# Short-stroke linear actuator with servo motor

**Who needs it, and why**
- Builders of pick-and-place handlers buy our axes from automation dealers. They need a strong, quick 50 mm stroke, used as a lift or as a cross-feed.
- Dealers hold no special fixtures, so fitting and service must need only hand tools.

**What it must do**
- Carry 30 kg lying flat or 10 kg upright, at 5 m/s².
- Reach 1,000 mm/s, like the longer axes beside it.
- Repeat within ±0.02 mm.
- Hold the upright load when power is cut.
- Survive an overrun at full speed and payload.
- Withstand the motor's full push acting at one edge of the tool plate.

**What it must fit**
- Motor: the 200 V, 400 W class that customers' drives run: 3,000 rpm, 1.3 N m rated, 4.5 N m peak. Its flange is 60 mm square, with a 50 h7 × 3 mm pilot, four holes on a 70 mm circle and a 14 × 30 mm shaft.
- Tool plates: M6 at 76 and 120 mm spacing, in two rows 130 mm apart, with a 6 mm locating point midway in each row.
- Machine beds: M6 from below, four at 60 mm pitch in two rows 82 mm apart, with two 6 mm pins 150 mm apart in one row.

**Limits**
- 520 × 180 × 95 mm overall with motor, without cables.
- 9 kg.

**Where it works**
- Dry, guarded indoor cell with light dust, 10 to 40 °C.
- Body bonded to earth as EN 60204-1 asks.

**Service and wiring**
- Greasing with the tool plate in place and nothing taken apart.
- Motor change without disturbing the guides.
- End and home switches on one plug; a broken end-switch lead must read as an end stop.

**Business**
- 500 a year.
- Factory cost under €1,000, motor included.

**Our means**
- We mill, turn, grind, saw, weld, cut and bend sheet, and print plastics. Suppliers cast, forge, mould, extrude to our own dies, plate, anodise, harden, and sell standard drive parts.

The designer's answer:

## Ten kilograms up is harder than thirty along

The carriage with its guide blocks and nut will weigh about 2 kg. Upright, the push is (10 + 2) × (9.81 + 5) = 178 N. The rotor, coupling and screw resist acceleration like about 5 kg more, which adds 25 N. Lying flat, the total is 37 kg × 5 m/s² = 185 N. The two cases are close, so one drive suits both.

The rare loads are larger. An overrun at 1 m/s brings 37 kg × 1² / 2 = 19 J into the stops. A jam lets the motor push with its full peak at one tool row, 65 mm off centre.

## Screw, belt or linear motor

A belt is cheap and fast. But even a 20 mm pulley, about the smallest for the 14 mm motor shaft, gives 1.3 / 0.01 = 130 N, less than the 178 N of the upright case. It would need a reducer, and a broken belt would drop the load. A linear motor does not hold without power and strains the cost target.

A ball screw needs no reducer. With a 10 mm lead, 3,000 rpm gives only 500 mm/s; a 20 mm lead gives the 1,000 mm/s asked for. At 90 % efficiency each newton metre then makes 2π × 0.9 / 0.02 = 283 N. The upright case takes 203 / 283 = 0.72 N m, or about 0.8 with friction, against 1.3 rated. The peak of 4.5 N m gives 1,270 N.

I take a 16 × 20 mm screw rated 7.1 kN, grade C7, with a preloaded nut. The brake in the motor must hold 118 × 0.02 / 2π = 0.38 N m.

The motor sits in line. Beside the 120 mm body it would need 60 + 60 mm on one side and 82 mm for the switches on the other, which is 202 mm against 180.

## Guides that leave room for the nut

One guide block on each rail would save length, but an off-centre jam would twist each block within its own 39 mm of steel. I use two size 15 blocks on each rail, 76 mm apart. The twist of 1,270 N × 65 mm = 82.6 N m then puts 82.6 / (2 × 0.076) = 540 N sideways on each block, rated 10.9 kN. The tool plate also stands 40 mm above the screw, which adds 1,270 × 40 / (2 × 76) = 330 N up or down.

The rails stand 82 mm apart. The blocks' inner faces are then 48 mm apart, and the nut's flange is 53 mm across. It fits because it stands in the 19 mm gap between the front and rear blocks, with the 45 mm wide nut housing behind it.

The nut has 0.25 mm of play all round in that housing. It finds the line of the rails, and only then are its flange screws tightened, through four 8 mm holes in the far bearing block.

## A 120 mm body with blocks 116 mm across

The base walls are 5.5 mm thick, so their inner faces stand 54.5 mm from the centre, while the blocks reach 58 mm. The walls are therefore milled away where the blocks pass, and 2 mm side plates close the bay.

A solid bar of 120 × 41 × 313 mm weighs 4.2 kg; the hollow section I need weighs about 1.3 kg. With 500 a year and a €1,000 ceiling, the base, cover and carriage are extruded in 6063-T6, then sawn and milled only where needed. This asks for constant sections and some stock on the seats.

The bearing blocks change shape along the travel, and the end plates are only 9 and 10 mm thick. These and the nut housing are milled from 6061-T6 plate. Casting tools would be spread over too few pieces.

## Holding the screw at one end only

Steel and aluminium grow differently: over 235 mm and 20 K the gap is 235 × 11e-6 × 20 = 0.05 mm. The drive end is therefore fixed and the far end floats in a 10 × 26 × 8 mm bearing.

The fixed end is a back-to-back angular contact pair with 100 N of preload. Such a pair stays tight up to about 2.8 times its preload, or 280 N, which covers the 178 N of normal work. In a jam one bearing goes slack for a moment.

Two collars and an M12 × 1 lock nut clamp the inner rings; a retainer clamps the outer rings. A double disc coupling rated 5 N m joins the motor without backlash.

The bearing housing's spigot and the motor's pilot enter the same 50 mm bore in the motor plate. The spigot is cut in the same set-up as the bearing seat, so the shafts line up without adjustment.

## Stopping 19 joules

Two polyurethane buffers, 18 × 15 mm, stand at each end, 3 mm beyond the stroke. I estimate that they stop the carriage in about 5 mm with a 9.5 kN peak. After 6 mm at the far end and 8 mm at the motor end, metal meets metal, while the guide blocks are still clear of the base walls.

The far block is the tightest joint. The blow acts 37 mm above its seat, and its screws stand 20.5 mm from the edge it tips about: 9.5 × 37 / 20.5 = 17 kN on two M6 screws. That is 8.6 kN each, against a proof load of 11.6 kN in class 8.8. The end plate, screwed to the base behind the block, helps a little.

## Switches, leads and earth

Three slotted photo sensors sit on brackets that slide along a slot in the base. A steel flag darkens the limits 1 mm past the stroke, 2 mm before the buffers. They conduct while lit, so a broken lead reads as a limit.

At 0.3 m/s the peak push stops 37 kg in 0.3² / (2 × 34) = 1.3 mm, leaving 0.7 mm for the drive's response. Faster overruns are left to the absolute encoder and the buffers.

The leads run in the side slot and up a duct to one M12 socket in the motor plate. No cable moves. The body has its own M4 earth terminal on bare metal.

## Putting it together, and getting back in

The base gets its dowels, then the rails, each pushed against its shoulder. The screw with both bearing blocks is built on the bench and lowered onto dowels. The carriage follows and is run to the far end, where the nut is tightened. Then come the end plate, motor plate with harness, motor, side plates, switches and cover.

For a motor change, the pane over the coupling comes off. The brake leaves with the motor, so an upright load would fall, and a fixed prop could not bring the clamp screw round to the window. Each end plate therefore has a threaded M6 hole that faces the end of the carriage. Before the brake is freed, a threaded rod with two locked nuts is screwed through the lower plate until it bears on the carriage. Two rods come in the box: 120 mm for the far end, where the carriage stands up to 98 mm from the plate's outer face, and 170 mm for the motor end, where it is up to 150 mm. The longer one buckles at about 670 N, against the load's 118 N.

With 24 V on the brake, the shaft is turned until the clamp screw of the motor's hub faces the window; upright, a spanner on the rod does this by raising or lowering the carriage. A key loosens the clamp screw, and four flange screws free the motor. The rod comes out once the new motor is clamped and its brake holds, before the drive is switched on. The motor plate stays, held by its own screws. Grease goes to the nut through a nipple below one wing of the carriage, and to the guide blocks through 7 mm ports in the side plates at mid stroke.

## Check against the brief

- Stroke and payload: met; 50 mm, 0.8 N m needed at 5 m/s² against 1.3.
- Speed: open. 3,000 rpm gives the 1,000 mm/s, but on this stroke only at 20 m/s² (2.6 N m before friction), which takes one bearing of the fixed pair out of preload and, at twice the rated torque, lets the motor work only a quarter of the time; at 5 m/s² the peak is 500 mm/s. Question to the buyer: is full speed needed on this stroke? If so, the pair needs 32 × 20 / 2.8 = 229 N of preload.
- Repeatability: to be tested.
- Holding: met with a brake of the usual 1.3 N m for this motor class. During a motor change the rod through the lower end plate carries the 118 N instead; to go in, it needs its own length of free room beyond that plate, 120 mm at the far end or 170 mm at the motor end.
- Overrun: missed at the coupling, the rest to be tested; the buffer force is an estimate. At 9,500 / 37 = 257 m/s² the turning parts, worth 5 kg, also put up to 4 N m on the coupling, and a motor still pushing makes that 4 + 4.5 = 8.5 against its 5 N m. Without payload only 7 kg stop, at about 257 × √(37 / 7) = 591 m/s², which makes it 9.4 + 4.5 = 13.9 N m. As the brake holds an upright load through it, a stronger coupling that still passes the housing's 45 mm bore must go in, with softer, longer buffers that keep the torque within its rating. The two have to be worked out together, with the motor pushing.
- Push at one edge: met; 540 N sideways with 330 N vertical per block against 10.9 kN, 1.27 kN on the screw against 7.1 kN, and 4.5 N m on the coupling against 5.
- Motor, tool plate and bed patterns: met; 50 mm bore and 70 mm circle; M6 at 76 and 120 mm in rows 130 mm apart, with 6 mm locating points midway; M6 at 60 mm in rows 82 mm apart, with 6 mm pin holes 150 mm apart.
- Size: met, 468.5 × 160.5 × 85 mm, including grease nipple, brackets and locating pin; the longer buffers must fit into the 51 mm of length left.
- Mass: 7.5 kg estimated, to be weighed.
- Environment: dust to be tested. The wings run in open side slots with no sealing band, so only the seals of nut, blocks and bearings keep dirt out. The slots also need the cell's guard. From 10 to 40 °C the floating end takes up the growth; the motor's torque at 40 °C must be read from its data sheet, and the buffers tested at both temperatures.
- Earth bonding: terminal provided, but only its spot face is masked; the other body parts join through anodised faces, which insulate. They need bare spots where they meet too, as locked screws in anodised threads are no sure path; then resistance is to be tested.
- Greasing, single plug, broken lead: met.
- Motor change: the guides stay undisturbed, but it needs 24 V to free the brake, which is more than hand tools. Question to the buyer: may dealers take it from the machine's own supply?
- Cost: not costed; suppliers' prices at 500 a year and our own hours must be added up against the €1,000 before release. Extruded sections, a C7 screw and standard guides serve it.

The model that follows does not have the stronger coupling, the longer buffers or the further bare spots for earthing yet. All three hold up its release.

design.py (build123d, millimetres) builds the pieces and their assembly, and ends with product, the parts list, where each made piece names the folder of its shop programs. Its other words: bodies: what moves as one, the first standing still; joins: how the copies of a body hold; joints: a tree, each at 0 in the pose drawn; flexible: thin and springy; stops: copies that meet at the end of a range; couples: gears, screws, belts and cables; cables: drawn only; order: each copy with the way it comes from, and how far; show: about six seconds of the product at work; stands: false if it is held, hung or bolted down; mounted: what a wall, door or bench holds; carries: the load of its use; yearly: how many are made in a year; spec: the ratings, loads, sizes and flows of such a product; drives: what moves each axis; tools: tool points with their payload; unit: two parts of one bought reducer or screw. Part 1 of 3:

FILE: design.py
"""Covered single-axis robot: 120 mm body, 50 mm stroke, 16 x 20 ball screw, inline 400 W servo motor with brake.

x runs along the travel from the outer face of the end plate, z up from the underside; the sensors lie at -y.
"""
import math
from functools import cache

from build123d import *


# ---- The axis
STROKE = 50
OVERRUN = 3  # from each end of the stroke to its buffers
TRAVEL = STROKE / 2 + OVERRUN
LEAD = 20
MID_X = 140  # carriage centre at mid stroke
AXIS_Z = 40  # screw and motor

# ---- Metric threads: pitch, clearance hole, counterbore
PITCH = {3: 0.5, 4: 0.7, 5: 0.8, 6: 1, 12: 1, 16: 1.5}
CLEAR = {3: 3.4, 4: 4.5, 5: 5.5, 6: 6.6}
CBORE = {4: 8, 5: 9.5}
MOUTH = 0.3  # lead-in of tapped and reamed holes
LEAD_IN = 0.5  # lead-in of bores and spigots
POINT = 140  # drill point
REAM_STOCK = 0.2
DOWEL_D, DOWEL_L, DOWEL_SLIP, DOWEL_PRESS = 5, 12, 0.02, 0.02  # m6 pins, tight in one piece and free in the other
DOWEL_HOLE = DOWEL_D - DOWEL_PRESS
DOWEL_SLOT_L, DOWEL_SLOT_W = 7, DOWEL_D + 0.03  # a hole or a spigot locates each piece, and a pin in a slot only clocks it

# ---- Body
BODY_W = 120
END_T = 9
MOTOR_PLATE_T = 10
BASE_L = 313
BASE_X0, BASE_X1 = END_T, END_T + BASE_L
MOTOR_X = BASE_X1 + MOTOR_PLATE_T
TOP_Z = 76
LEDGE_Z = 41  # top of the base walls
LEDGE_R = 3

# ---- Base extrusion
SEAT_Z = 14  # rails and both bearing blocks stand on this plane
DECK_Z = 13
SEAT_Y0, SEAT_Y1 = 29, 51
SHOULDER_H = 3  # each rail lies against a shoulder; one cut finishes both, parallel within 0.02
WALL_T, WALL_TOP_T, WALL_TAPER = 5.5, 2.5, 6
VOID_YS, VOID_W, VOID_H, VOID_R = (-18.5, 0, 18.5), 15.5, 7, 1.5
SLOT_Z, SLOT_OPEN, SLOT_LIP, SLOT_W, SLOT_DEEP, SLOT_BEVEL = 7.5, 5.2, 1.8, 8.4, 6.3, 1.2  # slot 5 of the 20 series
BAY_X0, BAY_X1, BAY_Z = 39, 258, 17  # the walls are cut away where the guide blocks pass, right up to the hard stops
DUCT_X, DUCT_Y, DUCT_W, DUCT_Z = 280, -50, 8, 4  # sensor leads rise here from the side slot; open to the end, so that they are laid in
MOUNT_XS, MOUNT_DEEP = (80, 140, 200, 260), 9  # M6 from below
MOUNT_DOWEL_XS, MOUNT_DOWEL_D, MOUNT_DOWEL_DEEP = (65, 215), 6, 8
EARTH_TERMINAL = (308, 21.5)  # M4 in the wall at +y, for the machine's protective conductor
EARTH_SPOT_D, EARTH_SPOT_DEEP = 12, 0.5  # a spot face that is masked for anodising and stays bare
SERRATED_WASHER, PLAIN_WASHER, SPRING_WASHER = (4.3, 8, 0.5), (4.3, 9, 0.8), (4.1, 7.6, 0.9)  # DIN 6798 A, ISO 7089, DIN 127 B; the lug goes on the first
END_SCREW_Y, END_SCREW_Z, END_SCREW_DEEP = 33, 7, 10

# ---- Size 15 profile rails and guide blocks
RAIL_Y = 41
RAIL_L, RAIL_W, RAIL_H, RAIL_WAIST = 206, 15, 15, 11
RAIL_PITCH, RAIL_HOLES, RAIL_CBORE, RAIL_SINK, RAIL_TAP_DEEP = 60, 4, 7.5, 5.3, 8
BLOCK_H, BLOCK_GAP, BLOCK_W, BLOCK_L, BLOCK_STEEL_L = 28, 4.3, 34, 56.6, 38.8
BLOCK_NIPPLE_X, BLOCK_NIPPLE_Z = (BLOCK_L + BLOCK_STEEL_L) / 4, 21.5  # funnel nipples in the sides of the outer end cap
BLOCK_HOLES, BLOCK_TAP_DEEP = 26, 5
BLOCK_SPAN = 76
RAIL_SCREWS = [(MID_X + (k - (RAIL_HOLES - 1) / 2) * RAIL_PITCH, y) for y in (-RAIL_Y, RAIL_Y) for k in range(RAIL_HOLES)]

# ---- Cover and window
COVER_W, CROWN_W, CROWN_T = 110, 64, 5
CROWN_STEP_W, CROWN_STEP_H = 1, 1.4
EAVE_Z, EAVE_R, SKIRT_H, COVER_T = 67, 3, 7, 2.5
COVER_RIB_W, COVER_RIB_H, COVER_RIB_PLAY = 2.5, 1.5, 0.4  # ribs that straddle the bearing blocks
COVER_PLAY = 0.2  # at each end
COVER_SCREW_XS, COVER_SCREW_Y, COVER_SCREW_DEEP = (18, 256), 13, 9
WINDOW_X, WINDOW_L, WINDOW_W, WINDOW_R = 290.5, 43, 32, 6.5
PANE_L, PANE_W, PANE_T, PANE_R, PANE_SUNK, PANE_PLAY = 48, 56, 3, 4, 1, 0.2
PANE_HOLES_L, PANE_HOLES_W = 38, 46
PANE_HEAD_D, PANE_HEAD_H, PANE_CBORE = 7, 1, 7.2  # flat heads, flush on flat seats
PANE_HOLES = [(i * PANE_HOLES_L / 2, j * PANE_HOLES_W / 2) for i in (-1, 1) for j in (-1, 1)]

# ---- Side plates
SIDE_X, SIDE_L, SIDE_T, SIDE_Z0, SIDE_R = 149.5, 238, 2, 16, 1.5
SIDE_HOLES_L, SIDE_HOLE_ZS = 229, (21.5, 32)
SIDE_HOLES = [(SIDE_X + i * SIDE_HOLES_L / 2, z) for i in (-1, 1) for z in SIDE_HOLE_ZS]
SIDE_NOTCH_L, SIDE_NOTCH_Z = 84, 34.5  # the nut's grease pipe runs in it, under the wing
GREASE_PORT_D = 7  # at mid stroke a grease gun's needle reaches each guide block through one
GREASE_PORTS = [(MID_X + i * (BLOCK_SPAN / 2 + BLOCK_NIPPLE_X), SEAT_Z + BLOCK_NIPPLE_Z) for i in (-1, 1)]

# ---- Carriage
CARRIAGE_L, CARRIAGE_W = 140, 140
CARRIAGE_Z = SEAT_Z + BLOCK_H
CARRIAGE_T = 12
WING_W, WING_Z = 10, TOP_Z + 4
WING_Y = (CARRIAGE_W - WING_W) / 2
WING_HOLE_XS, WING_TAP_DEEP = (-60, -38, 38, 60), 12
WING_DOWEL_D, WING_DOWEL_L, WING_DOWEL_DEEP = 6, 16, 11
TUNNEL_W, TUNNEL_Z = 45, 60
BRIDGE_Z, BRIDGE_Y0, BRIDGE_Y1 = 68, 33, 40
KERB_H = 2  # the master guide blocks, at +y, bear on it; the others find their own line
RELIEF_L, RELIEF_W, RELIEF_R, RELIEF_Z = 14, 58, 5.5, 55  # room for the nut's flange
PIPE_GROOVE_W, PIPE_GROOVE_Z = 11, 45.5  # the nut's grease pipe lies in it, out to the wing at +y
BLOCK_SCREW_Z = CARRIAGE_Z + 7.5
BLOCK_SCREWS = [(i * BLOCK_SPAN / 2 + a * BLOCK_HOLES / 2, j * RAIL_Y + b * BLOCK_HOLES / 2) for j in (-1, 1) for i in (-1, 1) for a in (-1, 1) for b in (-1, 1)]

# ---- Ball screw 16 x 20 and its nut
SCREW_D, TRACK_R, TRACK_DEEP, TRACK_TURNS = 16, 1.8, 1.2, 10
FLATS_X, FLATS_L, FLATS_AF = 233, 9, 13  # a spanner holds the screw here while the lock nut is torqued
NUT_D, NUT_L, NUT_FLANGE_D, NUT_FLANGE_T, NUT_FLATS, NUT_PCD = 32, 45, 53, 10, 38, 42
NUT_HOLES = [(NUT_PCD / 2 * math.cos(math.radians(a)), NUT_PCD / 2 * math.sin(math.radians(a))) for a in (30, 150, 210, 330)]
NUT_HOUSING_L, NUT_HOUSING_PLAY, NUT_TAP_DEEP = 44, 0.05, 8
NUT_BORE_PLAY = 0.5  # the nut finds the line of the rails before its flange is tightened
NUT_HOUSING_H = 2 * (TUNNEL_Z - AXIS_Z)
NUT_HOUSING_BEVEL = 3
NUT_FACE_X = NUT_FLANGE_T / 2  # from the carriage centre; the flange's screws face the far block
NUT_PORT_R, PORT_DEEP, GREASE_WAY_D = 26, 7.5, 3  # M6 grease port on a flat of the flange's rim
PIPE_L, PIPE_AF = 42, 8
SADDLE_SCREWS = [(x, y) for x in (24, 42) for y in (-17.5, 17.5)]
SADDLE_SCREW_Z, SADDLE_TAP_DEEP = TUNNEL_Z + 3, 10.3

# ---- Bearing blocks
# Two buffers at each end stop 37 kg (payload, carriage and rotor) from 1 m/s, 19 J, in about 5 mm with 9.5 kN.
# Past that the carriage meets the block itself, while the guide blocks are still clear of the walls.
BUFFER_D, BUFFER_H, BUFFER_STUD_D, BUFFER_STUD_L, BUFFER_PLATE = 18, 15, 6, 10, (15, 1.5)
BUFFER_Y, BUFFER_Z, BUFFER_TAP_DEEP = 31.5, 51, 11.5
FAR_SQUEEZE, FIXED_SQUEEZE = 6, 8
BUFFER_X0, BUFFER_X1 = MID_X - CARRIAGE_L / 2 - TRAVEL, MID_X + CARRIAGE_L / 2 + TRAVEL  # where the carriage meets them
FAR_SEAT_X, FIXED_SEAT_X = BUFFER_X0 - BUFFER_H, BUFFER_X1 + BUFFER_H
FAR_X, FIXED_X = BUFFER_X0 - FAR_SQUEEZE, BUFFER_X1 + FIXED_SQUEEZE  # the hard stops
PILLAR_W, PILLAR_Z = 60, TOP_Z - CROWN_T
CHEEK_W, CHEEK_Z, CHEEK_L, CHEEK_R = 82, 64, 16, 10.5  # the cheeks carry the buffers
NOSE_W = 38  # of the bearing housing, between its buffers
FOOT_W, FAR_FOOT_W, FOOT_T = 96, 106, 10
FOOT_Z = SEAT_Z + FOOT_T
FAR_SCREW_X, FAR_DOWEL_X, FAR_FOOT_Y = 29.5, 15, 46.5  # the screws stand on the side that a blow on the buffers lifts
FIXED_SCREW_XS, FIXED_DOWEL_X, FIXED_FOOT_Y = (276, 298), 287, 38
FOOT_SCREWS = [(x, j * y) for x, y in ((FAR_SCREW_X, FAR_FOOT_Y), *[(x, FIXED_FOOT_Y) for x in FIXED_SCREW_XS]) for j in (-1, 1)]
FOOT_DOWELS = [(x, j * y) for x, y in ((FAR_DOWEL_X, FAR_FOOT_Y), (FIXED_DOWEL_X, FIXED_FOOT_Y)) for j in (-1, 1)]
DRIVER_HOLE = 8  # through the far block, in line with each screw of the ball nut
FOOT_DOWEL_DEEP = 7
FAR_BEARING = (10, 26, 8)  # 6000
FIXED_BEARING = (12, 28, 8)  # 7001A, a matched pair, back to back; the lock nut closes the inner rings' gap, which sets the preload
FRONT_FACE_D = 25.4  # inside the narrow face of its outer rings
FAR_SHOULDER_X, FAR_JOURNAL_L, FAR_JOURNAL_PRESS, FAR_BORE_PLAY = 26, 11, 0.01, 0.02
CIRCLIP_GROOVE_D, CIRCLIP_GROOVE_W, CIRCLIP_T = 9.6, 1.1, 1
BEARING_X = FIXED_X + 3
BEARING_MID_X, BEARING_X1 = BEARING_X + FIXED_BEARING[2], BEARING_X + 2 * FIXED_BEARING[2]
SHOULDER_D = 24
CHAMBER_D, CHAMBER_X = 45, BEARING_X1 + 1.5  # 0.5 short of the retainer, which bears on the outer rings alone
PAD_X, PAD_DROP, WELL_Z = 266, 2, 52  # the cover lies on a pad; the well under the window ends in the chamber
RETAINER_D, RETAINER_T, RETAINER_SPIGOT, RETAINER_PLAY, RETAINER_PCD = 44, 4, 2, 0.05, 36
RETAINER_HOLES = [(RETAINER_PCD / 2 * math.cos(math.radians(a)), RETAINER_PCD / 2 * math.sin(math.radians(a))) for a in (45, 135, 225, 315)]
COLLAR_D, COLLAR_L, COLLAR_PLAY, COLLAR_BEVEL = 16, 4.5, 0.02, 0.3
LOCK_NUT_X = BEARING_X1 + COLLAR_L
LOCK_NUT_AF, LOCK_NUT_L, LOCK_NUT_NOSE, LOCK_SCREW_AT = 19, 8, 1.5, 4.75
SHOULDER_X = BEARING_X - COLLAR_L
LOCK_THREAD_X0, LOCK_THREAD_X1 = LOCK_NUT_X - 1, LOCK_NUT_X + LOCK_NUT_L

# ---- End plate and motor plate
END_HEAD_SINK, PLATE_HEAD_SINK = 5.5, 4.5
END_BLOCK_SCREWS = [(y, AXIS_Z) for y in (-22, 22)]
END_DOWELS = [(y, 30) for y in (-32, 32)]
SPIGOT_L, SPIGOT_PLAY = 3, 0.03
PLATE_SCREWS = [(y, AXIS_Z + z) for y in (-25.5, 25.5) for z in (-17, 17)]
PLATE_TAP_DEEP = 8
PLATE_DOWEL = (RAIL_Y, SEAT_Z + FOOT_T / 2)
PROP_HOLE = (47, 48)  # M6 through both plates; a threaded rod from the box props an upright carriage while the motor is off
SOCKET_Y, SOCKET_Z, SOCKET_THREAD, SOCKET_HOLE = -44, 35, 16, 16.2  # rear-mounted M12 panel socket with an M16 x 1.5 body
SOCKET_PANEL, SOCKET_FACE, SOCKET_BACK, SOCKET_CUPS, SOCKET_BOOT = 4, 8.5, 9, 13, 20  # from the seat of its flange
SOCKET_FLANGE_D, SOCKET_FLATS, SOCKET_FLANGE_T = 20, 17, 3
SOCKET_POCKET = (SOCKET_FLATS + 0.2, SOCKET_FLANGE_D + 0.4, 4.5)  # keeps the socket from turning under its nut
SOCKET_X = MOTOR_X - SOCKET_PANEL

# ---- Double disc coupling
COUPLING_X, COUPLING_D = 278, 34
HUB_L, DISC_GAP, RING_L = 12, 2.5, 5
COUPLING_L = 2 * HUB_L + 2 * DISC_GAP + RING_L
DRIVE_END_D = 10
CLAMP_SCREW_R, CLAMP_SCREW_AT, CROSS_SLIT_AT, SLIT_W, SLIT_TURN = 12, 4, 8.4, 0.8, 15

# ---- Servo motor, along x from its flange face: 60 mm flange with a 50 h7 pilot and four holes on a 70 mm circle
MOTOR_W, MOTOR_L, MOTOR_FLANGE_T, MOTOR_CORNER_R = 60, 135, 7, 5
MOTOR_PILOT_D, MOTOR_PILOT_L, MOTOR_PCD, MOTOR_HOLE = 50, 3, 70, 5.8
MOTOR_SHAFT_D, MOTOR_SHAFT_L = 14, 30
MOTOR_HOLE_AT = MOTOR_PCD / 2 * math.cos(math.radians(45))
MOTOR_HOLES = [(i * MOTOR_HOLE_AT, j * MOTOR_HOLE_AT) for i in (-1, 1) for j in (-1, 1)]
FLUTE_R = 4.75
FLANGE_WASHER = (5.1, 8.8, 1.6)  # DIN 7980
SEAM_W, SEAM_DEEP = 0.5, 0.4  # between flange and frame
POWER_PAD_X, POWER_PAD_H = 48.5, 1
SOCKET_HEAD_D, SOCKET_HEAD_H = 3.8, 1.5  # two screws on a diagonal of the brake socket
FRAME_END, BRAKE_END = 70, 115
TIE_BOLT = (17.5, 26)  # the bolts of brake housing and cap stand in two opposed pinwheels
TIE_SEATS, TIE_NOTCH = (106, 119), 3.4
POWER_SOCKET = dict(at=(60.5, -7), size=(18.5, 28), turn=0, top=33, holes=(12.4, 21.2), well=(8.5, 14), pins=(1, 4), pitch=3.4)
BRAKE_SOCKET = dict(at=(80, 8.5), size=(17, 20), turn=-12, top=36, holes=(13, 15), well=(8.5, 10), pins=(1, 2), pitch=3.4)
ENCODER_SOCKET = dict(at=(128, 9.5), size=(14, 22), turn=-6, top=34.5, holes=(9.5, 16.5), well=(6.5, 11), pins=(2, 5), pitch=2)
MOTOR_SOCKETS = (POWER_SOCKET, BRAKE_SOCKET, ENCODER_SOCKET)
SOCKET_WELL, SOCKET_WALL, SOCKET_TAIL = 4, 1, 1
WIRE_WAY_Z, WIRE_D = 17, 1.2  # each socket's wires drop into the housing under it
EARTH_PIN, EARTH_X, EARTH_Z, EARTH_D = 1.5, 68, 26, 4  # the power socket's first contact goes to a stud inside the frame
EARTH_STUD = (EARTH_X, POWER_SOCKET["at"][1] + EARTH_PIN * POWER_SOCKET["pitch"], EARTH_Z)
STATOR_D, STATOR_BORE, STATOR_X0, STATOR_X1, WINDING_L = 54, 30, 20, 56, 6
FRONT_BEARING, FRONT_BEARING_AT = (15, 35, 11), 1  # 6202
REAR_BEARING, REAR_BEARING_AT = (12, 28, 8), 72  # 6001
BRAKE_D, BRAKE_X0, BRAKE_DISC_AT, BRAKE_DISC_T = 50, 82, 101, 3
CODE_DISC_AT, BOARD_AT, CAP_BORE = 119, 123, 46

# ---- Sensors and flag
SENSOR_XS = (85, 154, 210)  # far limit, home, motor-end limit
SENSOR_Y = -75
BRACKET_L, BRACKET_W, BRACKET_T, BRACKET_Z, BRACKET_LEG = 55, 22, 1.5, 15.5, 13
BRACKET_HOLES_L, ACCESS_D, ACCESS_IN = 34, 6.5, 3.5
SIGHT_W, SIGHT_IN, SIGHT_DOWN = 5.5, 4.5, 3.5  # an opening through the inner bend, over each screw
TIE_HOLE_D, TIE_HOLES = 2.5, [(x, y) for x in (-24.5, 24.5) for y in (-8, -16)]  # for cable ties, at both ends of the shelf
SENSOR_HOLES_L, SENSOR_FOOT, SENSOR_FORK, SENSOR_GAP, SENSOR_FLOOR = 19, (26, 8, 2.5), (7, 12, 14), 5, 5
HEADER, PLUG, PLUG_DROP, PLUG_WINDOW = (5.4, 2.4, 5), (7, 4, 5.5), 2.5, (8.5, 5, 1)  # the plug comes up through the shelf with its sensor
PLUG_Y = 1.5  # toward the base, which keeps its window off the outer bend
CLINCH_SHANK, CLINCH_BODY = (4.2, 0.9), (6.3, 1.5)  # M3 self-clinching nuts under the shelf
FLAG_T, FLAG_TIP_Z, FLAG_SHOULDER_Z, FLAG_R = 2, 22, 34, 1
SPACER_L, SPACER_H, SPACER_T = 24, 14, -SENSOR_Y - FLAG_T / 2 - CARRIAGE_W / 2
FLAG_HOLE_XS, FLAG_HOLE_Z, FLAG_TAP_DEEP = (-5.5, 5.5), 50, 7.5
TRIP = STROKE / 2 + 1  # the limits go dark 1 mm past the stroke, and stay so into the buffers
BLADE_X0, BLADE_X1 = SENSOR_XS[0] - MID_X + TRIP, SENSOR_XS[2] - MID_X - TRIP
HOME = STROKE / 2 - 3  # from here to the motor-end buffers a notch lets the home sensor's light through
NOTCH_L, NOTCH_Z = 12, 31
NOTCH_X = SENSOR_XS[1] - MID_X - HOME
LEAD_D, LEAD_Z = 2, 9.5
LEAD_LANES = ((-64.9, 1.8, 0), (-62.8, 1.8, -1), (-64.4, 4.2, 1))  # y and z under the shelves, and the tier in the side slot
STRIP_X0 = 263  # the leads are shut into the side slot from here on

LOW = (Align.CENTER, Align.CENTER, Align.MIN)
HIGH = (Align.CENTER, Align.CENTER, Align.MAX)
TO_PLUS_X, TO_MINUS_X, TO_PLUS_Y, TO_MINUS_Y, DOWN = (0, 90, 0), (0, -90, 0), (-90, 0, 0), (90, 0, 0), (180, 0, 0)  # where a piece's z points


# ---------------------------------------------------------------- shared features

def turned(*outline):
    """A solid of revolution about z, from its (radius, z) outline."""
    with BuildPart() as solid:
        with BuildSketch(Plane.XZ):
            Polygon(*outline, align=None)
        revolve(axis=Axis.Z)
    return solid.part


def turned_x(*outline):
    """A solid of revolution about x, from its (x, radius) outline."""
    with BuildPart() as solid:
        with BuildSketch(Plane.XY):
            Polygon(*outline, align=None)
        revolve(axis=Axis.X)
    return solid.part


def both_sides(half):
    """A whole outline from its half at +y."""
    return [*half, *[(-y, z) for y, z in reversed(half)]]


def point_length(d):
    return d / 2 / math.tan(math.radians(POINT / 2))


def core_depth(d, depth):
    """How deep a blind thread is drilled, without the drill's point."""
    return depth + 2 * PITCH[d]


def blind_hole(d, depth, core, drilled):
    return turned((0, 0), (d / 2 + MOUTH, 0), (d / 2, -MOUTH), (d / 2, -depth), (core / 2, -depth), (core / 2, -drilled), (0, -drilled - point_length(core)))


@cache
def tapped_hole(d, depth):
    return blind_hole(d, depth, d - PITCH[d], core_depth(d, depth))


@cache
def reamed_hole(d, depth):
    return blind_hole(d, depth, round(d - REAM_STOCK, 1), depth + 1)


@cache
def through_hole(d, depth, mouth=MOUTH):
    return turned((0, 0), (d / 2 + mouth, 0), (d / 2, -mouth), (d / 2, -depth), (0, -depth))


@cache
def dowel_slot(depth):
    """Along y, with a lead-in."""
    with BuildPart() as slot:
        with BuildSketch(Plane.XY.offset(-depth)):
            SlotOverall(DOWEL_SLOT_L, DOWEL_SLOT_W, rotation=90)
        extrude(amount=depth - MOUTH)
        extrude(slot.faces().sort_by(Axis.Z)[-1], amount=MOUTH, taper=-45)
    return slot.part


@cache
def counterbored_hole(d, sink, depth):
    return turned((0, 0), (CBORE[d] / 2, 0), (CBORE[d] / 2, -sink), (CLEAR[d] / 2, -sink), (CLEAR[d] / 2, -depth), (0, -depth))


def on_top(z, points, way=(0, 0, 0)):
    return [Location((x, y, z), way) for x, y in points]


def on_end(x, points, way=TO_PLUS_X):
    return [Location((x, y, z), way) for y, z in points]


def on_side(y, points):
    return [Location((x, y, z), TO_PLUS_Y if y > 0 else TO_MINUS_Y) for x, z in points]


def pair(y, z):
    return [(-y, z), (y, z)]


# ---------------------------------------------------------------- extrusions

def base_outline(stock=0):
    """Section of the base; stock lies on the underside, the seats and the shoulders."""
    side, shoulder = BODY_W / 2, RAIL_Y - RAIL_W / 2 + stock
    lip, floor = side - SLOT_LIP, side - SLOT_DEEP
    slot = [(side, SLOT_OPEN / 2), (lip, SLOT_OPEN / 2), (lip, SLOT_W / 2), (floor + SLOT_BEVEL, SLOT_W / 2), (floor, SLOT_W / 2 - SLOT_BEVEL)]
    return both_sides([
        (side, -stock), *[(y, SLOT_Z - h) for y, h in slot], *[(y, SLOT_Z + h) for y, h in reversed(slot)],
        (side, LEDGE_Z), (side - WALL_TOP_T, LEDGE_Z), (side - WALL_T, LEDGE_Z - WALL_TAPER), (side - WALL_T, SEAT_Z - 0.5),
        (SEAT_Y1, SEAT_Z - 0.5), (SEAT_Y1, SEAT_Z + stock), (shoulder, SEAT_Z + stock), (shoulder, SEAT_Z + SHOULDER_H),
        (SEAT_Y0, SEAT_Z + SHOULDER_H), (SEAT_Y0, DECK_Z)])


def make_base():
    with BuildPart() as base:
        with BuildSketch(Plane.YZ.offset(BASE_X0)):
            Polygon(*base_outline(), align=None)
            with Locations(*[(y, DECK_Z / 2) for y in VOID_YS]):
                RectangleRounded(VOID_W, VOID_H, VOID_R, mode=Mode.SUBTRACT)
        extrude(amount=BASE_L)
        with Locations((BAY_X0, BODY_W / 2, BAY_Z), (BAY_X0, -BODY_W / 2, BAY_Z)):  # bay for the guide blocks
            Box(BAY_X1 - BAY_X0, 2 * WALL_T + 2, LEDGE_Z, align=(Align.MIN, Align.CENTER, Align.MIN), mode=Mode.SUBTRACT)
        with BuildSketch(Plane.XY.offset(SEAT_Z)):  # the shoulders end with the rails
            with Locations((BASE_X0 + BASE_L / 2, 0)):
                Rectangle(BASE_L, 2 * SEAT_Y1)
            with Locations((MID_X, 0)):
                Rectangle(RAIL_L, 2 * RAIL_Y - RAIL_W, mode=Mode.SUBTRACT)
        extrude(amount=SHOULDER_H, mode=Mode.SUBTRACT)
        with BuildSketch(Plane.XY.offset(DUCT_Z)):
            with Locations(((DUCT_X + BASE_X1) / 2, DUCT_Y)):
                SlotCenterToCenter(BASE_X1 - DUCT_X, DUCT_W)
        extrude(amount=SEAT_Z, mode=Mode.SUBTRACT)
        with Locations(*on_top(SEAT_Z, RAIL_SCREWS)):
            add(tapped_hole(4, RAIL_TAP_DEEP), mode=Mode.SUBTRACT)
        with Locations(*on_top(SEAT_Z, FOOT_SCREWS)):
            add(through_hole(6, SEAT_Z), mode=Mode.SUBTRACT)
        with Locations(*on_top(SEAT_Z, FOOT_DOWELS)):
            add(reamed_hole(DOWEL_HOLE, FOOT_DOWEL_DEEP), mode=Mode.SUBTRACT)
        with Locations(*on_top(0, [(x, y) for x in MOUNT_XS for y in (-RAIL_Y, RAIL_Y)], DOWN)):
            add(tapped_hole(6, MOUNT_DEEP), mode=Mode.SUBTRACT)
        with Locations(*on_top(0, [(x, RAIL_Y) for x in MOUNT_DOWEL_XS], DOWN)):
            add(reamed_hole(MOUNT_DOWEL_D, MOUNT_DOWEL_DEEP), mode=Mode.SUBTRACT)
        with Locations(*on_end(BASE_X0, pair(END_SCREW_Y, END_SCREW_Z), TO_MINUS_X), *on_end(BASE_X1, pair(END_SCREW_Y, END_SCREW_Z))):
            add(tapped_hole(5, END_SCREW_DEEP), mode=Mode.SUBTRACT)
        with Locations(*on_side(BODY_W / 2, [EARTH_TERMINAL])):
            Cylinder(EARTH_SPOT_D / 2, EARTH_SPOT_DEEP, align=HIGH, mode=Mode.SUBTRACT)
        with Locations(*on_side(-BODY_W / 2, SIDE_HOLES), *on_side(BODY_W / 2, SIDE_HOLES), *on_side(BODY_W / 2 - EARTH_SPOT_DEEP, [EARTH_TERMINAL])):
            add(through_hole(4, WALL_T), mode=Mode.SUBTRACT)
    return base.part


def cover_outline():
    crown, eave, rib = CROWN_W / 2, COVER_W / 2, PILLAR_W / 2 + COVER_RIB_PLAY
    return both_sides([
        (rib, PILLAR_Z), (rib, PILLAR_Z - COVER_RIB_H), (rib + COVER_RIB_W, PILLAR_Z - COVER_RIB_H), (rib + COVER_RIB_W, TOP_Z - CROWN_STEP_H - COVER_T),
        (eave - COVER_T, EAVE_Z - 0.7 * COVER_T), (eave - COVER_T, EAVE_Z - SKIRT_H), (eave, EAVE_Z - SKIRT_H), (eave, EAVE_Z),
        (crown + CROWN_STEP_W, TOP_Z - CROWN_STEP_H), (crown, TOP_Z)])


def make_cover():
    with BuildPart() as cover:
        with BuildSketch(Plane.YZ.offset(BASE_X0 + COVER_PLAY)) as section:
            Polygon(*cover_outline(), align=None)
            fillet([v for v in section.vertices() if math.isclose(v.Y, EAVE_Z)], EAVE_R)
        extrude(amount=BASE_L - 2 * COVER_PLAY)
        with BuildSketch(Plane.XY.offset(TOP_Z)):
            with Locations((WINDOW_X, 0)):
                RectangleRounded(PANE_L + 2 * PANE_PLAY, PANE_W + 2 * PANE_PLAY, PANE_R + PANE_PLAY)
        extrude(amount=-PANE_SUNK, mode=Mode.SUBTRACT)
        with BuildSketch(Plane.XY.offset(TOP_Z)):
            with Locations((WINDOW_X, 0)):
                RectangleRounded(WINDOW_L, WINDOW_W, WINDOW_R)
        extrude(amount=-CROWN_T, mode=Mode.SUBTRACT)
        with Locations(*on_top(TOP_Z - PANE_SUNK, [(WINDOW_X + x, y) for x, y in PANE_HOLES])):
            add(through_hole(3, CROWN_T), mode=Mode.SUBTRACT)
        with Locations(*[(x, y, TOP_Z) for x in COVER_SCREW_XS for y in (-COVER_SCREW_Y, COVER_SCREW_Y)]):
            Hole(CLEAR[5] / 2)
    return cover.part


def carriage_outline(stock=0):
    """Section of the carriage; stock lies on the block seats, the kerbs, the tunnel and the wing tops."""
    tunnel, kerb, wing = TUNNEL_W / 2 - stock, RAIL_Y - BLOCK_W / 2 + stock, CARRIAGE_W / 2
    return both_sides([
        (tunnel, TUNNEL_Z - stock), (tunnel, CARRIAGE_Z - KERB_H), (kerb, CARRIAGE_Z - KERB_H), (kerb, CARRIAGE_Z - stock), (wing, CARRIAGE_Z - stock),
        (wing, WING_Z + stock), (wing - WING_W, WING_Z + stock), (wing - WING_W, CARRIAGE_Z + CARRIAGE_T),
        (BRIDGE_Y1, CARRIAGE_Z + CARRIAGE_T), (BRIDGE_Y0, BRIDGE_Z)])


def make_carriage():
    with BuildPart() as carriage:
        with BuildSketch(Plane.YZ):
            Polygon(*carriage_outline(), align=None)
        extrude(amount=CARRIAGE_L / 2, both=True)
        with Locations((0, -TUNNEL_W / 2, CARRIAGE_Z)):  # only the master side keeps its kerb
            Box(CARRIAGE_L, BLOCK_W, KERB_H, align=HIGH, mode=Mode.SUBTRACT)
        with BuildSketch(Plane.XY.offset(RELIEF_Z)):
            RectangleRounded(RELIEF_L, RELIEF_W, RELIEF_R)
        extrude(amount=-RELIEF_Z, mode=Mode.SUBTRACT)
        with Locations(*on_top(BRIDGE_Z, BLOCK_SCREWS)):
            add(counterbored_hole(4, BRIDGE_Z - BLOCK_SCREW_Z, BRIDGE_Z - CARRIAGE_Z), mode=Mode.SUBTRACT)
        with Locations(*on_top(BRIDGE_Z, SADDLE_SCREWS)):
            add(counterbored_hole(5, BRIDGE_Z - SADDLE_SCREW_Z, BRIDGE_Z - TUNNEL_Z), mode=Mode.SUBTRACT)
        with Locations((0, 0, PIPE_GROOVE_Z)):
            Box(PIPE_GROOVE_W, CARRIAGE_W / 2, PIPE_GROOVE_Z, align=(Align.CENTER, Align.MIN, Align.MAX), mode=Mode.SUBTRACT)
        with Locations(*on_top(WING_Z, [(x, y) for x in WING_HOLE_XS for y in (-WING_Y, WING_Y)])):
            add(tapped_hole(6, WING_TAP_DEEP), mode=Mode.SUBTRACT)
        with Locations((0, -WING_Y, WING_Z)):
            add(reamed_hole(WING_DOWEL_D - DOWEL_PRESS, WING_DOWEL_DEEP), mode=Mode.SUBTRACT)
        with Locations((0, WING_Y, WING_Z)):
            add(reamed_hole(WING_DOWEL_D, WING_DOWEL_DEEP), mode=Mode.SUBTRACT)
        with Locations(*on_side(-CARRIAGE_W / 2, [(x, FLAG_HOLE_Z) for x in FLAG_HOLE_XS])):
            add(tapped_hole(4, FLAG_TAP_DEEP), mode=Mode.SUBTRACT)
    return carriage.part


# ---------------------------------------------------------------- milled blocks and plates

def nut_housing_outline():
    y, z = (TUNNEL_W - NUT_HOUSING_PLAY) / 2, NUT_HOUSING_H / 2
    return both_sides([(y - NUT_HOUSING_BEVEL, -z), (y, NUT_HOUSING_BEVEL - z), (y, z - LEAD_IN), (y - LEAD_IN, z)])


def make_nut_housing():
    """Origin on the screw's axis, in the face that takes the nut's flange."""
    with BuildPart() as housing:
        with BuildSketch(Plane.YZ):
            Polygon(*nut_housing_outline(), align=None)
        extrude(amount=-NUT_HOUSING_L)
        with Locations(*on_end(0, [(0, 0)])):
            add(through_hole(NUT_D + NUT_BORE_PLAY, NUT_HOUSING_L, LEAD_IN), mode=Mode.SUBTRACT)
        with Locations(*on_end(0, NUT_HOLES)):
            add(tapped_hole(4, NUT_TAP_DEEP), mode=Mode.SUBTRACT)
        with Locations(*on_top(NUT_HOUSING_H / 2, [(NUT_FACE_X - x, y) for x, y in SADDLE_SCREWS])):
            add(tapped_hole(5, SADDLE_TAP_DEEP), mode=Mode.SUBTRACT)
    return housing.part


def block_outline(foot_w):
    """Section of a bearing block: foot, cheeks, and the pillar under the cover."""
    return both_sides([(foot_w / 2, SEAT_Z), (foot_w / 2, FOOT_Z), (CHEEK_W / 2, FOOT_Z), (CHEEK_W / 2, CHEEK_Z), (PILLAR_W / 2, CHEEK_Z), (PILLAR_W / 2, PILLAR_Z)])


def make_far_block():
    """The buffers stand in a channel between the foot and the brow, which is the hard stop."""
    wall = FAR_SEAT_X - BASE_X0
    with BuildPart() as block:
        with BuildSketch(Plane.YZ.offset(BASE_X0)):
            Polygon(*block_outline(FAR_FOOT_W), align=None)
        extrude(amount=FAR_X - BASE_X0)
        with Locations((FAR_SEAT_X, 0, FOOT_Z)):
            Box(FAR_X - FAR_SEAT_X, CHEEK_W, CHEEK_Z - FOOT_Z, align=(Align.MIN, Align.CENTER, Align.MIN), mode=Mode.SUBTRACT)
        with Locations(*on_end(FAR_SEAT_X, [(0, AXIS_Z)])):  # the outer ring floats in this bore
            add(through_hole(FAR_BEARING[1] + FAR_BORE_PLAY, wall, LEAD_IN), mode=Mode.SUBTRACT)
        with Locations(*on_end(FAR_SEAT_X, pair(BUFFER_Y, BUFFER_Z))):
            add(tapped_hole(BUFFER_STUD_D, BUFFER_TAP_DEEP), mode=Mode.SUBTRACT)
        with Locations(*on_end(BASE_X0, [(y, AXIS_Z + z) for y, z in NUT_HOLES], TO_MINUS_X)):
            add(through_hole(DRIVER_HOLE, wall, LEAD_IN), mode=Mode.SUBTRACT)
        with Locations(*on_end(BASE_X0, END_BLOCK_SCREWS, TO_MINUS_X)):
            add(tapped_hole(5, END_SCREW_DEEP), mode=Mode.SUBTRACT)
        with Locations(*on_end(BASE_X0, END_DOWELS, TO_MINUS_X)):
            add(reamed_hole(DOWEL_HOLE, DOWEL_L / 2), mode=Mode.SUBTRACT)
        with Locations(*on_top(SEAT_Z, FOOT_SCREWS[:2], DOWN)):
            add(through_hole(CLEAR[6], FOOT_T), mode=Mode.SUBTRACT)
        with Locations(*on_top(SEAT_Z, [FOOT_DOWELS[0]], DOWN)):
            add(dowel_slot(FOOT_T), mode=Mode.SUBTRACT)
        with Locations(*on_top(SEAT_Z, [FOOT_DOWELS[1]], DOWN)):
            add(through_hole(DOWEL_D + DOWEL_SLIP, FOOT_T), mode=Mode.SUBTRACT)
        with Locations(*on_top(PILLAR_Z, [(COVER_SCREW_XS[0], y) for y in (-COVER_SCREW_Y, COVER_SCREW_Y)])):
            add(tapped_hole(5, COVER_SCREW_DEEP), mode=Mode.SUBTRACT)
    return block.part


def make_bearing_housing():
    """Carries the fixed bearings, shrouds the coupling and centres the motor plate. Its nose is the hard stop."""
    end, seat, spigot = BASE_X1 + SPIGOT_L, FIXED_BEARING[1] / 2, (MOTOR_PILOT_D - SPIGOT_PLAY) / 2
    with BuildPart() as housing:
        with BuildSketch(Plane.YZ.offset(FIXED_SEAT_X)):
            Polygon(*block_outline(FOOT_W), align=None)
        extrude(amount=BASE_X1 - FIXED_SEAT_X)
        with BuildSketch(Plane.XY.offset(FOOT_Z)):  # the cheeks end behind the buffers' studs
            for side, edge in ((1, Align.MIN), (-1, Align.MAX)):
                with Locations((FIXED_SEAT_X + CHEEK_L, side * PILLAR_W / 2)):
                    RectangleRounded(BASE_L / 2, PILLAR_W, CHEEK_R, align=(Align.MIN, edge))
        extrude(amount=CHEEK_Z - FOOT_Z, mode=Mode.SUBTRACT)
        with Locations((FIXED_X, 0, SEAT_Z)):
            Box(FIXED_SEAT_X - FIXED_X, NOSE_W, PILLAR_Z - SEAT_Z, align=(Align.MIN, Align.CENTER, Align.MIN))
        with Locations((PAD_X, 0, PILLAR_Z)):
            Box(BASE_X1 - PAD_X, PILLAR_W, PAD_DROP, align=(Align.MIN, Align.CENTER, Align.MAX), mode=Mode.SUBTRACT)
        with Locations((0, 0, AXIS_Z)):
            add(turned_x((BASE_X1, 0), (BASE_X1, spigot), (end - LEAD_IN, spigot), (end, spigot - LEAD_IN), (end, 0)))
            add(turned_x((FIXED_X, 0), (FIXED_X, SHOULDER_D / 2), (BEARING_X, SHOULDER_D / 2), (BEARING_X, seat), (CHAMBER_X - LEAD_IN, seat),
                         (CHAMBER_X, seat + LEAD_IN), (CHAMBER_X, CHAMBER_D / 2), (end - LEAD_IN, CHAMBER_D / 2), (end, CHAMBER_D / 2 + LEAD_IN), (end, 0)), mode=Mode.SUBTRACT)
        with BuildSketch(Plane.XY.offset(WELL_Z)):
            with Locations((WINDOW_X, 0)):
                RectangleRounded(WINDOW_L, WINDOW_W, WINDOW_R)
        extrude(amount=PILLAR_Z - WELL_Z, mode=Mode.SUBTRACT)
        with Locations(*on_end(FIXED_X, [(y, AXIS_Z + z) for y, z in RETAINER_HOLES], TO_MINUS_X)):
            add(through_hole(CLEAR[4], CHAMBER_X - FIXED_X), mode=Mode.SUBTRACT)
        with Locations(*on_end(FIXED_SEAT_X, pair(BUFFER_Y, BUFFER_Z), TO_MINUS_X)):
            add(tapped_hole(BUFFER_STUD_D, BUFFER_TAP_DEEP), mode=Mode.SUBTRACT)
        with Locations(*on_end(BASE_X1, PLATE_SCREWS)):
            add(tapped_hole(4, PLATE_TAP_DEEP), mode=Mode.SUBTRACT)
        with Locations(*on_end(BASE_X1, [PLATE_DOWEL])):
            add(reamed_hole(DOWEL_HOLE, DOWEL_L / 2), mode=Mode.SUBTRACT)
        with Locations(*on_top(SEAT_Z, FOOT_SCREWS[2:], DOWN)):
            add(through_hole(CLEAR[6], FOOT_T), mode=Mode.SUBTRACT)
        with Locations(*on_top(SEAT_Z, [FOOT_DOWELS[2]], DOWN)):
            add(dowel_slot(FOOT_T), mode=Mode.SUBTRACT)
        with Locations(*on_top(SEAT_Z, [FOOT_DOWELS[3]], DOWN)):
            add(through_hole(DOWEL_D + DOWEL_SLIP, FOOT_T), mode=Mode.SUBTRACT)
        with Locations(*on_top(PILLAR_Z, [(COVER_SCREW_XS[1], y) for y in (-COVER_SCREW_Y, COVER_SCREW_Y)])):
            add(tapped_hole(5, COVER_SCREW_DEEP), mode=Mode.SUBTRACT)
    return housing.part


def plate_outline():
    """Both end plates follow the base and the cover."""
    return both_sides([(BODY_W / 2, 0), (BODY_W / 2, LEDGE_Z), (COVER_W / 2, LEDGE_Z), (COVER_W / 2, EAVE_Z), (CROWN_W / 2, TOP_Z)])


def plate_sketch():
    with BuildSketch() as sketch:
        Polygon(*plate_outline(), align=None)
        fillet([v for v in sketch.vertices().group_by(Axis.Y)[1] if abs(v.X) < BODY_W / 2 - 1], LEDGE_R)
    return sketch.sketch


def make_end_plate():
    with BuildPart() as plate:
        extrude(Plane.YZ * plate_sketch(), amount=END_T, dir=(1, 0, 0))
        with Locations(*on_end(0, pair(END_SCREW_Y, END_SCREW_Z) + END_BLOCK_SCREWS, TO_MINUS_X)):
            add(counterbored_hole(5, END_HEAD_SINK, END_T), mode=Mode.SUBTRACT)
        with Locations(*on_end(0, [PROP_HOLE], TO_MINUS_X)):
            add(through_hole(6, END_T), mode=Mode.SUBTRACT)
        with Locations(*on_end(END_T, [END_DOWELS[0]])):
            add(dowel_slot(END_T), mode=Mode.SUBTRACT)
        with Locations(*on_end(END_T, [END_DOWELS[1]])):
            add(through_hole(DOWEL_D + DOWEL_SLIP, END_T), mode=Mode.SUBTRACT)
    return plate.part


def make_motor_plate():
    """One bore takes the housing's spigot from inside and the motor's 50 h7 pilot from outside."""
    bore, t = MOTOR_PILOT_D / 2, MOTOR_PLATE_T
    with BuildPart() as plate:
        extrude(Plane.YZ * plate_sketch(), amount=t, dir=(1, 0, 0))
        with Locations((0, 0, AXIS_Z)):
            add(turned_x((0, 0), (0, bore + LEAD_IN), (LEAD_IN, bore), (t - LEAD_IN, bore), (t, bore + LEAD_IN), (t, 0)), mode=Mode.SUBTRACT)
        with Locations(*on_end(t, [(y, AXIS_Z + z) for y, z in MOTOR_HOLES])):
            add(through_hole(5, t), mode=Mode.SUBTRACT)
        with Locations(*on_end(t, PLATE_SCREWS)):
            add(counterbored_hole(4, PLATE_HEAD_SINK, t), mode=Mode.SUBTRACT)
        with Locations(*on_end(t, [PROP_HOLE])):
            add(through_hole(6, t), mode=Mode.SUBTRACT)
        with Locations(*on_end(t, pair(END_SCREW_Y, END_SCREW_Z))):
            add(counterbored_hole(5, END_HEAD_SINK, t), mode=Mode.SUBTRACT)
        with BuildSketch(Plane.YZ):
            with Locations((SOCKET_Y, SOCKET_Z)):
                RectangleRounded(*SOCKET_POCKET)
        extrude(amount=t - SOCKET_PANEL, mode=Mode.SUBTRACT)
        with Locations(*on_end(t, [(SOCKET_Y, SOCKET_Z)])):
            Hole(SOCKET_HOLE / 2)
        with Locations(*on_end(0, [PLATE_DOWEL], TO_MINUS_X)):
            add(dowel_slot(t), mode=Mode.SUBTRACT)
    return plate.part


def make_pane():
    with BuildPart() as pane:
        with BuildSketch():
            RectangleRounded(PANE_L, PANE_W, PANE_R)
        extrude(amount=PANE_T)
        with Locations(*on_top(PANE_T, PANE_HOLES)):
            CounterBoreHole(CLEAR[3] / 2, PANE_CBORE / 2, PANE_HEAD_H)
    return pane.part


# ---------------------------------------------------------------- sheet metal

def side_plate_outline():
    """Flat, with y as the height above the floor and x from its middle."""
    end, notch0, notch1 = SIDE_L / 2, MID_X - SIDE_X - SIDE_NOTCH_L / 2, MID_X - SIDE_X + SIDE_NOTCH_L / 2
    return [(-end, SIDE_Z0), (end, SIDE_Z0), (end, LEDGE_Z), (notch1, LEDGE_Z), (notch1, SIDE_NOTCH_Z), (notch0, SIDE_NOTCH_Z), (notch0, LEDGE_Z), (-end, LEDGE_Z)]


def make_side_plate():
    with BuildPart() as plate:
        with BuildSketch() as blank:
            Polygon(*side_plate_outline(), align=None)
            fillet(blank.vertices(), SIDE_R)
            with Locations(*[(x - SIDE_X, z) for x, z in SIDE_HOLES]):
                Circle(CLEAR[4] / 2, mode=Mode.SUBTRACT)
            with Locations(*[(x - SIDE_X, z) for x, z in GREASE_PORTS]):
                Circle(GREASE_PORT_D / 2, mode=Mode.SUBTRACT)
        extrude(amount=SIDE_T / 2, both=True)
    return plate.part


def make_sensor_bracket():
    """A channel, open below. Origin in the shelf's top, at the face that lies on the base."""
    t, screw_z, sensor_y = BRACKET_T, SLOT_Z - BRACKET_Z, SENSOR_Y + BODY_W / 2
    with BuildPart() as bracket:
        with BuildSketch(Plane.YZ) as section:
            Rectangle(BRACKET_W, BRACKET_LEG, align=(Align.MAX, Align.MAX))
            fillet(section.vertices().group_by(Axis.Y)[-1], 2 * t)
            with Locations((-t, -t)):
                RectangleRounded(BRACKET_W - 2 * t, 2 * BRACKET_LEG, t, align=(Align.MAX, Align.MAX), mode=Mode.SUBTRACT)
        extrude(amount=BRACKET_L / 2, both=True)
        for x in (-BRACKET_HOLES_L / 2, BRACKET_HOLES_L / 2):
            with Locations(Location((x, 0, screw_z), TO_MINUS_Y)):
                Cylinder(CLEAR[3] / 2, t, align=LOW, mode=Mode.SUBTRACT)
            with Locations((x, -BRACKET_W, 0)):  # a slot right through the outer bend lets the key reach the screw
                Box(ACCESS_D, ACCESS_IN, -screw_z, align=(Align.CENTER, Align.MIN, Align.MAX), mode=Mode.SUBTRACT)
            with Locations((x, ACCESS_IN - BRACKET_W, 0)):
                Cylinder(ACCESS_D / 2, t, align=HIGH, mode=Mode.SUBTRACT)
            with Locations(Location((x, -BRACKET_W, screw_z), TO_PLUS_Y)):
                Cylinder(ACCESS_D / 2, t, align=LOW, mode=Mode.SUBTRACT)
            with Locations((x, 0, 0)):
                Box(SIGHT_W, SIGHT_IN, SIGHT_DOWN, align=(Align.CENTER, Align.MAX, Align.MAX), mode=Mode.SUBTRACT)
            with Locations((x, -SIGHT_IN, 0)):
                Cylinder(SIGHT_W / 2, t, align=HIGH, mode=Mode.SUBTRACT)
        with BuildSketch():
            with Locations(*TIE_HOLES):
                Circle(TIE_HOLE_D / 2)
            with Locations((0, sensor_y + PLUG_Y)):
                RectangleRounded(*PLUG_WINDOW)
            with Locations((-SENSOR_HOLES_L / 2, sensor_y), (SENSOR_HOLES_L / 2, sensor_y)):
                Circle(CLINCH_SHANK[0] / 2)
        extrude(amount=-t, mode=Mode.SUBTRACT)
    return bracket.part


def flag_outline():
    """x from the carriage centre, and the height above the floor."""
    top, notch = FLAG_HOLE_Z + SPACER_H / 2, NOTCH_X - NOTCH_L
    return [(BLADE_X0, FLAG_TIP_Z), (notch, FLAG_TIP_Z), (notch, NOTCH_Z), (NOTCH_X, NOTCH_Z), (NOTCH_X, FLAG_TIP_Z), (BLADE_X1, FLAG_TIP_Z),
            (BLADE_X1, FLAG_SHOULDER_Z), (SPACER_L / 2, top), (-SPACER_L / 2, top), (BLADE_X0, FLAG_SHOULDER_Z)]


def make_flag():
    with BuildPart() as flag:
        with BuildSketch() as blade:
            Polygon(*flag_outline(), align=None)
            fillet(blade.vertices(), FLAG_R)
            with Locations(*[(x, FLAG_HOLE_Z) for x in FLAG_HOLE_XS]):
                Circle(CLEAR[4] / 2, mode=Mode.SUBTRACT)
        extrude(amount=FLAG_T / 2, both=True)
    return flag.part


def make_flag_spacer():
    with BuildPart() as spacer:
        with BuildSketch():
            RectangleRounded(SPACER_L, SPACER_H, FLAG_R)
            with Locations(*[(x, 0) for x in FLAG_HOLE_XS]):
                Circle(CLEAR[4] / 2, mode=Mode.SUBTRACT)
        extrude(amount=SPACER_T)
    return spacer.part


# ---------------------------------------------------------------- turned pieces

def make_retainer():
    """Its spigot, at z = 0, presses the outer rings against the housing's shoulder."""
    bore, spigot, rim, top = SHOULDER_D / 2, (FIXED_BEARING[1] - RETAINER_PLAY) / 2, RETAINER_D / 2, RETAINER_SPIGOT + RETAINER_T
    with BuildPart() as retainer:
        add(turned((bore, 0), (spigot - MOUTH, 0), (spigot, MOUTH), (spigot, RETAINER_SPIGOT), (rim - LEAD_IN, RETAINER_SPIGOT), (rim, RETAINER_SPIGOT + LEAD_IN),
                   (rim, top), (bore, top)))
        with Locations(*on_top(top, RETAINER_HOLES)):
            Hole(4 / 2)
    return retainer.part


def make_collar():
    bore, rim, c = (FIXED_BEARING[0] + COLLAR_PLAY) / 2, COLLAR_D / 2, COLLAR_BEVEL
    with BuildPart() as collar:
        add(turned((bore + c, 0), (rim, 0), (rim, COLLAR_L), (bore + c, COLLAR_L), (bore, COLLAR_L - c), (bore, c)))
    return collar.part


def make_lock_nut():
    """M12 x 1, with a nose at z = 0 that bears on the collar."""
    with BuildPart() as nut:
        Cylinder(COLLAR_D / 2, LOCK_NUT_NOSE, align=LOW)
        with BuildSketch(Plane.XY.offset(LOCK_NUT_NOSE)):
            RegularPolygon(LOCK_NUT_AF / 2, 6, major_radius=False)
        extrude(amount=LOCK_NUT_L - LOCK_NUT_NOSE)
        with Locations(Location((0, 0, 0), DOWN)):
            add(through_hole(FIXED_BEARING[0], LOCK_NUT_L), mode=Mode.SUBTRACT)
        with Locations(Location((0, 0, LOCK_SCREW_AT), TO_PLUS_Y)):
            Cylinder(3 / 2, LOCK_NUT_AF, align=LOW, mode=Mode.SUBTRACT)
    return nut.part


# ---------------------------------------------------------------- bought: guides, ball screw, bearings

def rail_bar(length, play):
    w, n, h = RAIL_W / 2 + play, RAIL_WAIST / 2 + play, RAIL_H
    with BuildPart() as bar:
        with BuildSketch(Plane.YZ):
            Polygon(*both_sides([(w, -play), (w, 0.45 * h), (n, 0.58 * h), (n, 0.68 * h), (w, 0.8 * h), (w, 0.95 * h + play), (w - 0.05 * h, h + play)]), align=None)
        extrude(amount=length / 2, both=True)
    return bar.part


def make_rail():
    with BuildPart() as rail:
        add(rail_bar(RAIL_L, 0))
        with Locations((0, 0, RAIL_H)):
            with GridLocations(RAIL_PITCH, 1, RAIL_HOLES, 1):
                CounterBoreHole(CLEAR[4] / 2, RAIL_CBORE / 2, RAIL_SINK)
    return rail.part

def make_guide_block():
    with BuildPart() as block:
        with Locations((0, 0, BLOCK_GAP)):
            Box(BLOCK_STEEL_L, BLOCK_W, BLOCK_H - BLOCK_GAP, align=LOW)
            chamfer(block.edges().filter_by(Axis.X).group_by(Axis.Z)[-1], 0.5)
            Box(BLOCK_L, BLOCK_W - 1, BLOCK_H - BLOCK_GAP - 1.2, align=LOW)  # end caps with their seals
        with Locations(*[at for side in (-1, 1) for at in on_side(side * (BLOCK_W - 1) / 2, [(BLOCK_NIPPLE_X, BLOCK_NIPPLE_Z)])]):
            add(turned((0, 0), (2.5, 0), (2.5, 1), (2, 1), (0.8, 0.2), (0, 0.2)))
        add(rail_bar(BLOCK_L, 0.15), mode=Mode.SUBTRACT)
        with Locations((0, 0, BLOCK_H)):
            with GridLocations(BLOCK_HOLES, BLOCK_HOLES, 2, 2):
                Hole(4 / 2, BLOCK_TAP_DEEP)
    return block.part


def ball_track():
    """One turn of one ball track, about z."""
    radius = SCREW_D / 2 + TRACK_R - TRACK_DEEP
    with BuildPart() as track:
        with BuildLine() as path:
            Helix(LEAD, LEAD, radius)
        with BuildSketch(Plane.XZ):
            with Locations((radius, 0)):
                Circle(TRACK_R)
        sweep(path=path.line, is_frenet=True)
    return track.part


def make_ball_screw():
    """Along x, at its place in the body; two right-hand ball tracks."""
    far, r, j, k, e = FAR_SHOULDER_X, SCREW_D / 2, FIXED_BEARING[0] / 2, (FAR_BEARING[0] + FAR_JOURNAL_PRESS) / 2, DRIVE_END_D / 2
    start, groove, end = far - FAR_JOURNAL_L, far - FAR_BEARING[2], COUPLING_X + HUB_L
    with BuildPart() as screw:
        add(turned_x((start, 0), (start, k - LEAD_IN), (start + LEAD_IN, k), (groove - CIRCLIP_GROOVE_W, k), (groove - CIRCLIP_GROOVE_W, CIRCLIP_GROOVE_D / 2),
                     (groove, CIRCLIP_GROOVE_D / 2), (groove, k), (far, k), (far, r - 0.8), (far + 0.8, r), (SHOULDER_X - MOUTH, r), (SHOULDER_X, r - MOUTH), (SHOULDER_X, j),
                     (LOCK_THREAD_X0 - 1.5, j), (LOCK_THREAD_X0 - 1.5, j - 0.7), (LOCK_THREAD_X0, j - 0.7), (LOCK_THREAD_X0, j), (LOCK_THREAD_X1 - LEAD_IN, j),
                     (LOCK_THREAD_X1, j - LEAD_IN), (LOCK_THREAD_X1, e), (end - LEAD_IN, e), (end, e - LEAD_IN), (end, 0)))
        for side, edge in ((1, Align.MIN), (-1, Align.MAX)):
            with Locations((FLATS_X, side * FLATS_AF / 2, 0)):
                Box(FLATS_L, SCREW_D, SCREW_D, align=(Align.MIN, edge, Align.CENTER), mode=Mode.SUBTRACT)
        track = ball_track()
        for start_turn in (0, 180):
            for turn in range(TRACK_TURNS):
                add(Location((far + 2 * TRACK_R + turn * LEAD, 0, 0), (start_turn, 0, 0)) * Location((0, 0, 0), TO_PLUS_X) * track, mode=Mode.SUBTRACT)
    return screw.part


def make_ball_nut():
    """Origin in the flange's seating face; the body points to -x, the grease port to -y."""
    r, bore, tail = NUT_D / 2, SCREW_D / 2 + 0.02, NUT_FLANGE_T - NUT_L
    with BuildPart() as nut:
        add(turned_x((NUT_FLANGE_T - 1, bore), (NUT_FLANGE_T - 1, 12), (NUT_FLANGE_T, 12), (NUT_FLANGE_T, NUT_FLANGE_D / 2), (0, NUT_FLANGE_D / 2), (0, r),
                     (tail + 0.8, r), (tail, r - 0.8), (tail, 12), (tail + 1, 12), (tail + 1, bore)))  # the wipers sit in the recessed ends
        Box(2 * NUT_L, NUT_FLANGE_D, NUT_FLATS, mode=Mode.INTERSECT)
        with Locations(*on_end(NUT_FLANGE_T, NUT_HOLES)):
            Hole(CLEAR[4] / 2, NUT_FLANGE_T)
        with Locations(*on_side(-NUT_PORT_R, [(NUT_FLANGE_T / 2, 0)])):
            Box(NUT_FLANGE_T, NUT_FLATS, NUT_FLANGE_T, align=LOW, mode=Mode.SUBTRACT)
            Cylinder(6 / 2, PORT_DEEP, align=HIGH, mode=Mode.SUBTRACT)
            Cylinder(GREASE_WAY_D / 2, NUT_PORT_R, align=HIGH, mode=Mode.SUBTRACT)
    return nut.part


def make_grease_pipe():
    """Hexagon extension, M6 outside at its foot and M6 inside at its head."""
    with BuildPart() as pipe:
        with BuildSketch():
            RegularPolygon(PIPE_AF / 2, 6, major_radius=False, rotation=30)
        extrude(amount=PIPE_L)
        add(turned((0, -5.5), (2.4, -5.5), (3, -4.9), (3, 0), (0, 0)))
        with Locations((0, 0, PIPE_L)):
            Hole(6 / 2, PORT_DEEP)
            Hole(GREASE_WAY_D / 2)
    return pipe.part


def make_grease_nipple():
    with BuildPart() as nipple:
        add(turned((1.25, -5.5), (2.4, -5.5), (3, -4.9), (3, 3), (2.45, 4.4), (2.45, 5.8), (3.25, 6.8), (3.25, 7.9), (1.6, 10.5), (0, 10.5), (0, 3), (1.25, 3)))
        with BuildSketch():
            RegularPolygon(7 / 2, 6, major_radius=False, rotation=30)
            Circle(1.25, mode=Mode.SUBTRACT)
        extrude(amount=3)
    return nipple.part


def inner_ring(bore, outside, width):
    r, rim = bore / 2, bore / 2 + 0.16 * (outside - bore)
    return turned((r + MOUTH, 0), (rim, 0), (rim, width), (r + MOUTH, width), (r, width - MOUTH), (r, MOUTH))


def outer_ring(bore, outside, width):
    """With the balls, between two recessed seals."""
    r, land, rim = bore / 2 + 0.16 * (outside - bore) + 0.1, outside / 2 - 0.15 * (outside - bore), outside / 2
    return turned((r, 0.4), (land, 0.4), (land, 0), (rim - MOUTH, 0), (rim, MOUTH), (rim, width - MOUTH), (rim - MOUTH, width), (land, width), (land, width - 0.4), (r, width - 0.4))


def make_fixed_inner_ring():
    return inner_ring(*FIXED_BEARING)


def make_fixed_outer_ring():
    """Its wide back face lies at z = 0; the front face is relieved."""
    with BuildPart() as ring:
        add(outer_ring(*FIXED_BEARING))
        with Locations((0, 0, FIXED_BEARING[2])):
            Cylinder(FRONT_FACE_D / 2, 0.4, align=HIGH, mode=Mode.SUBTRACT)
    return ring.part


def make_far_inner_ring():
    return inner_ring(*FAR_BEARING)


def make_far_outer_ring():
    return outer_ring(*FAR_BEARING)
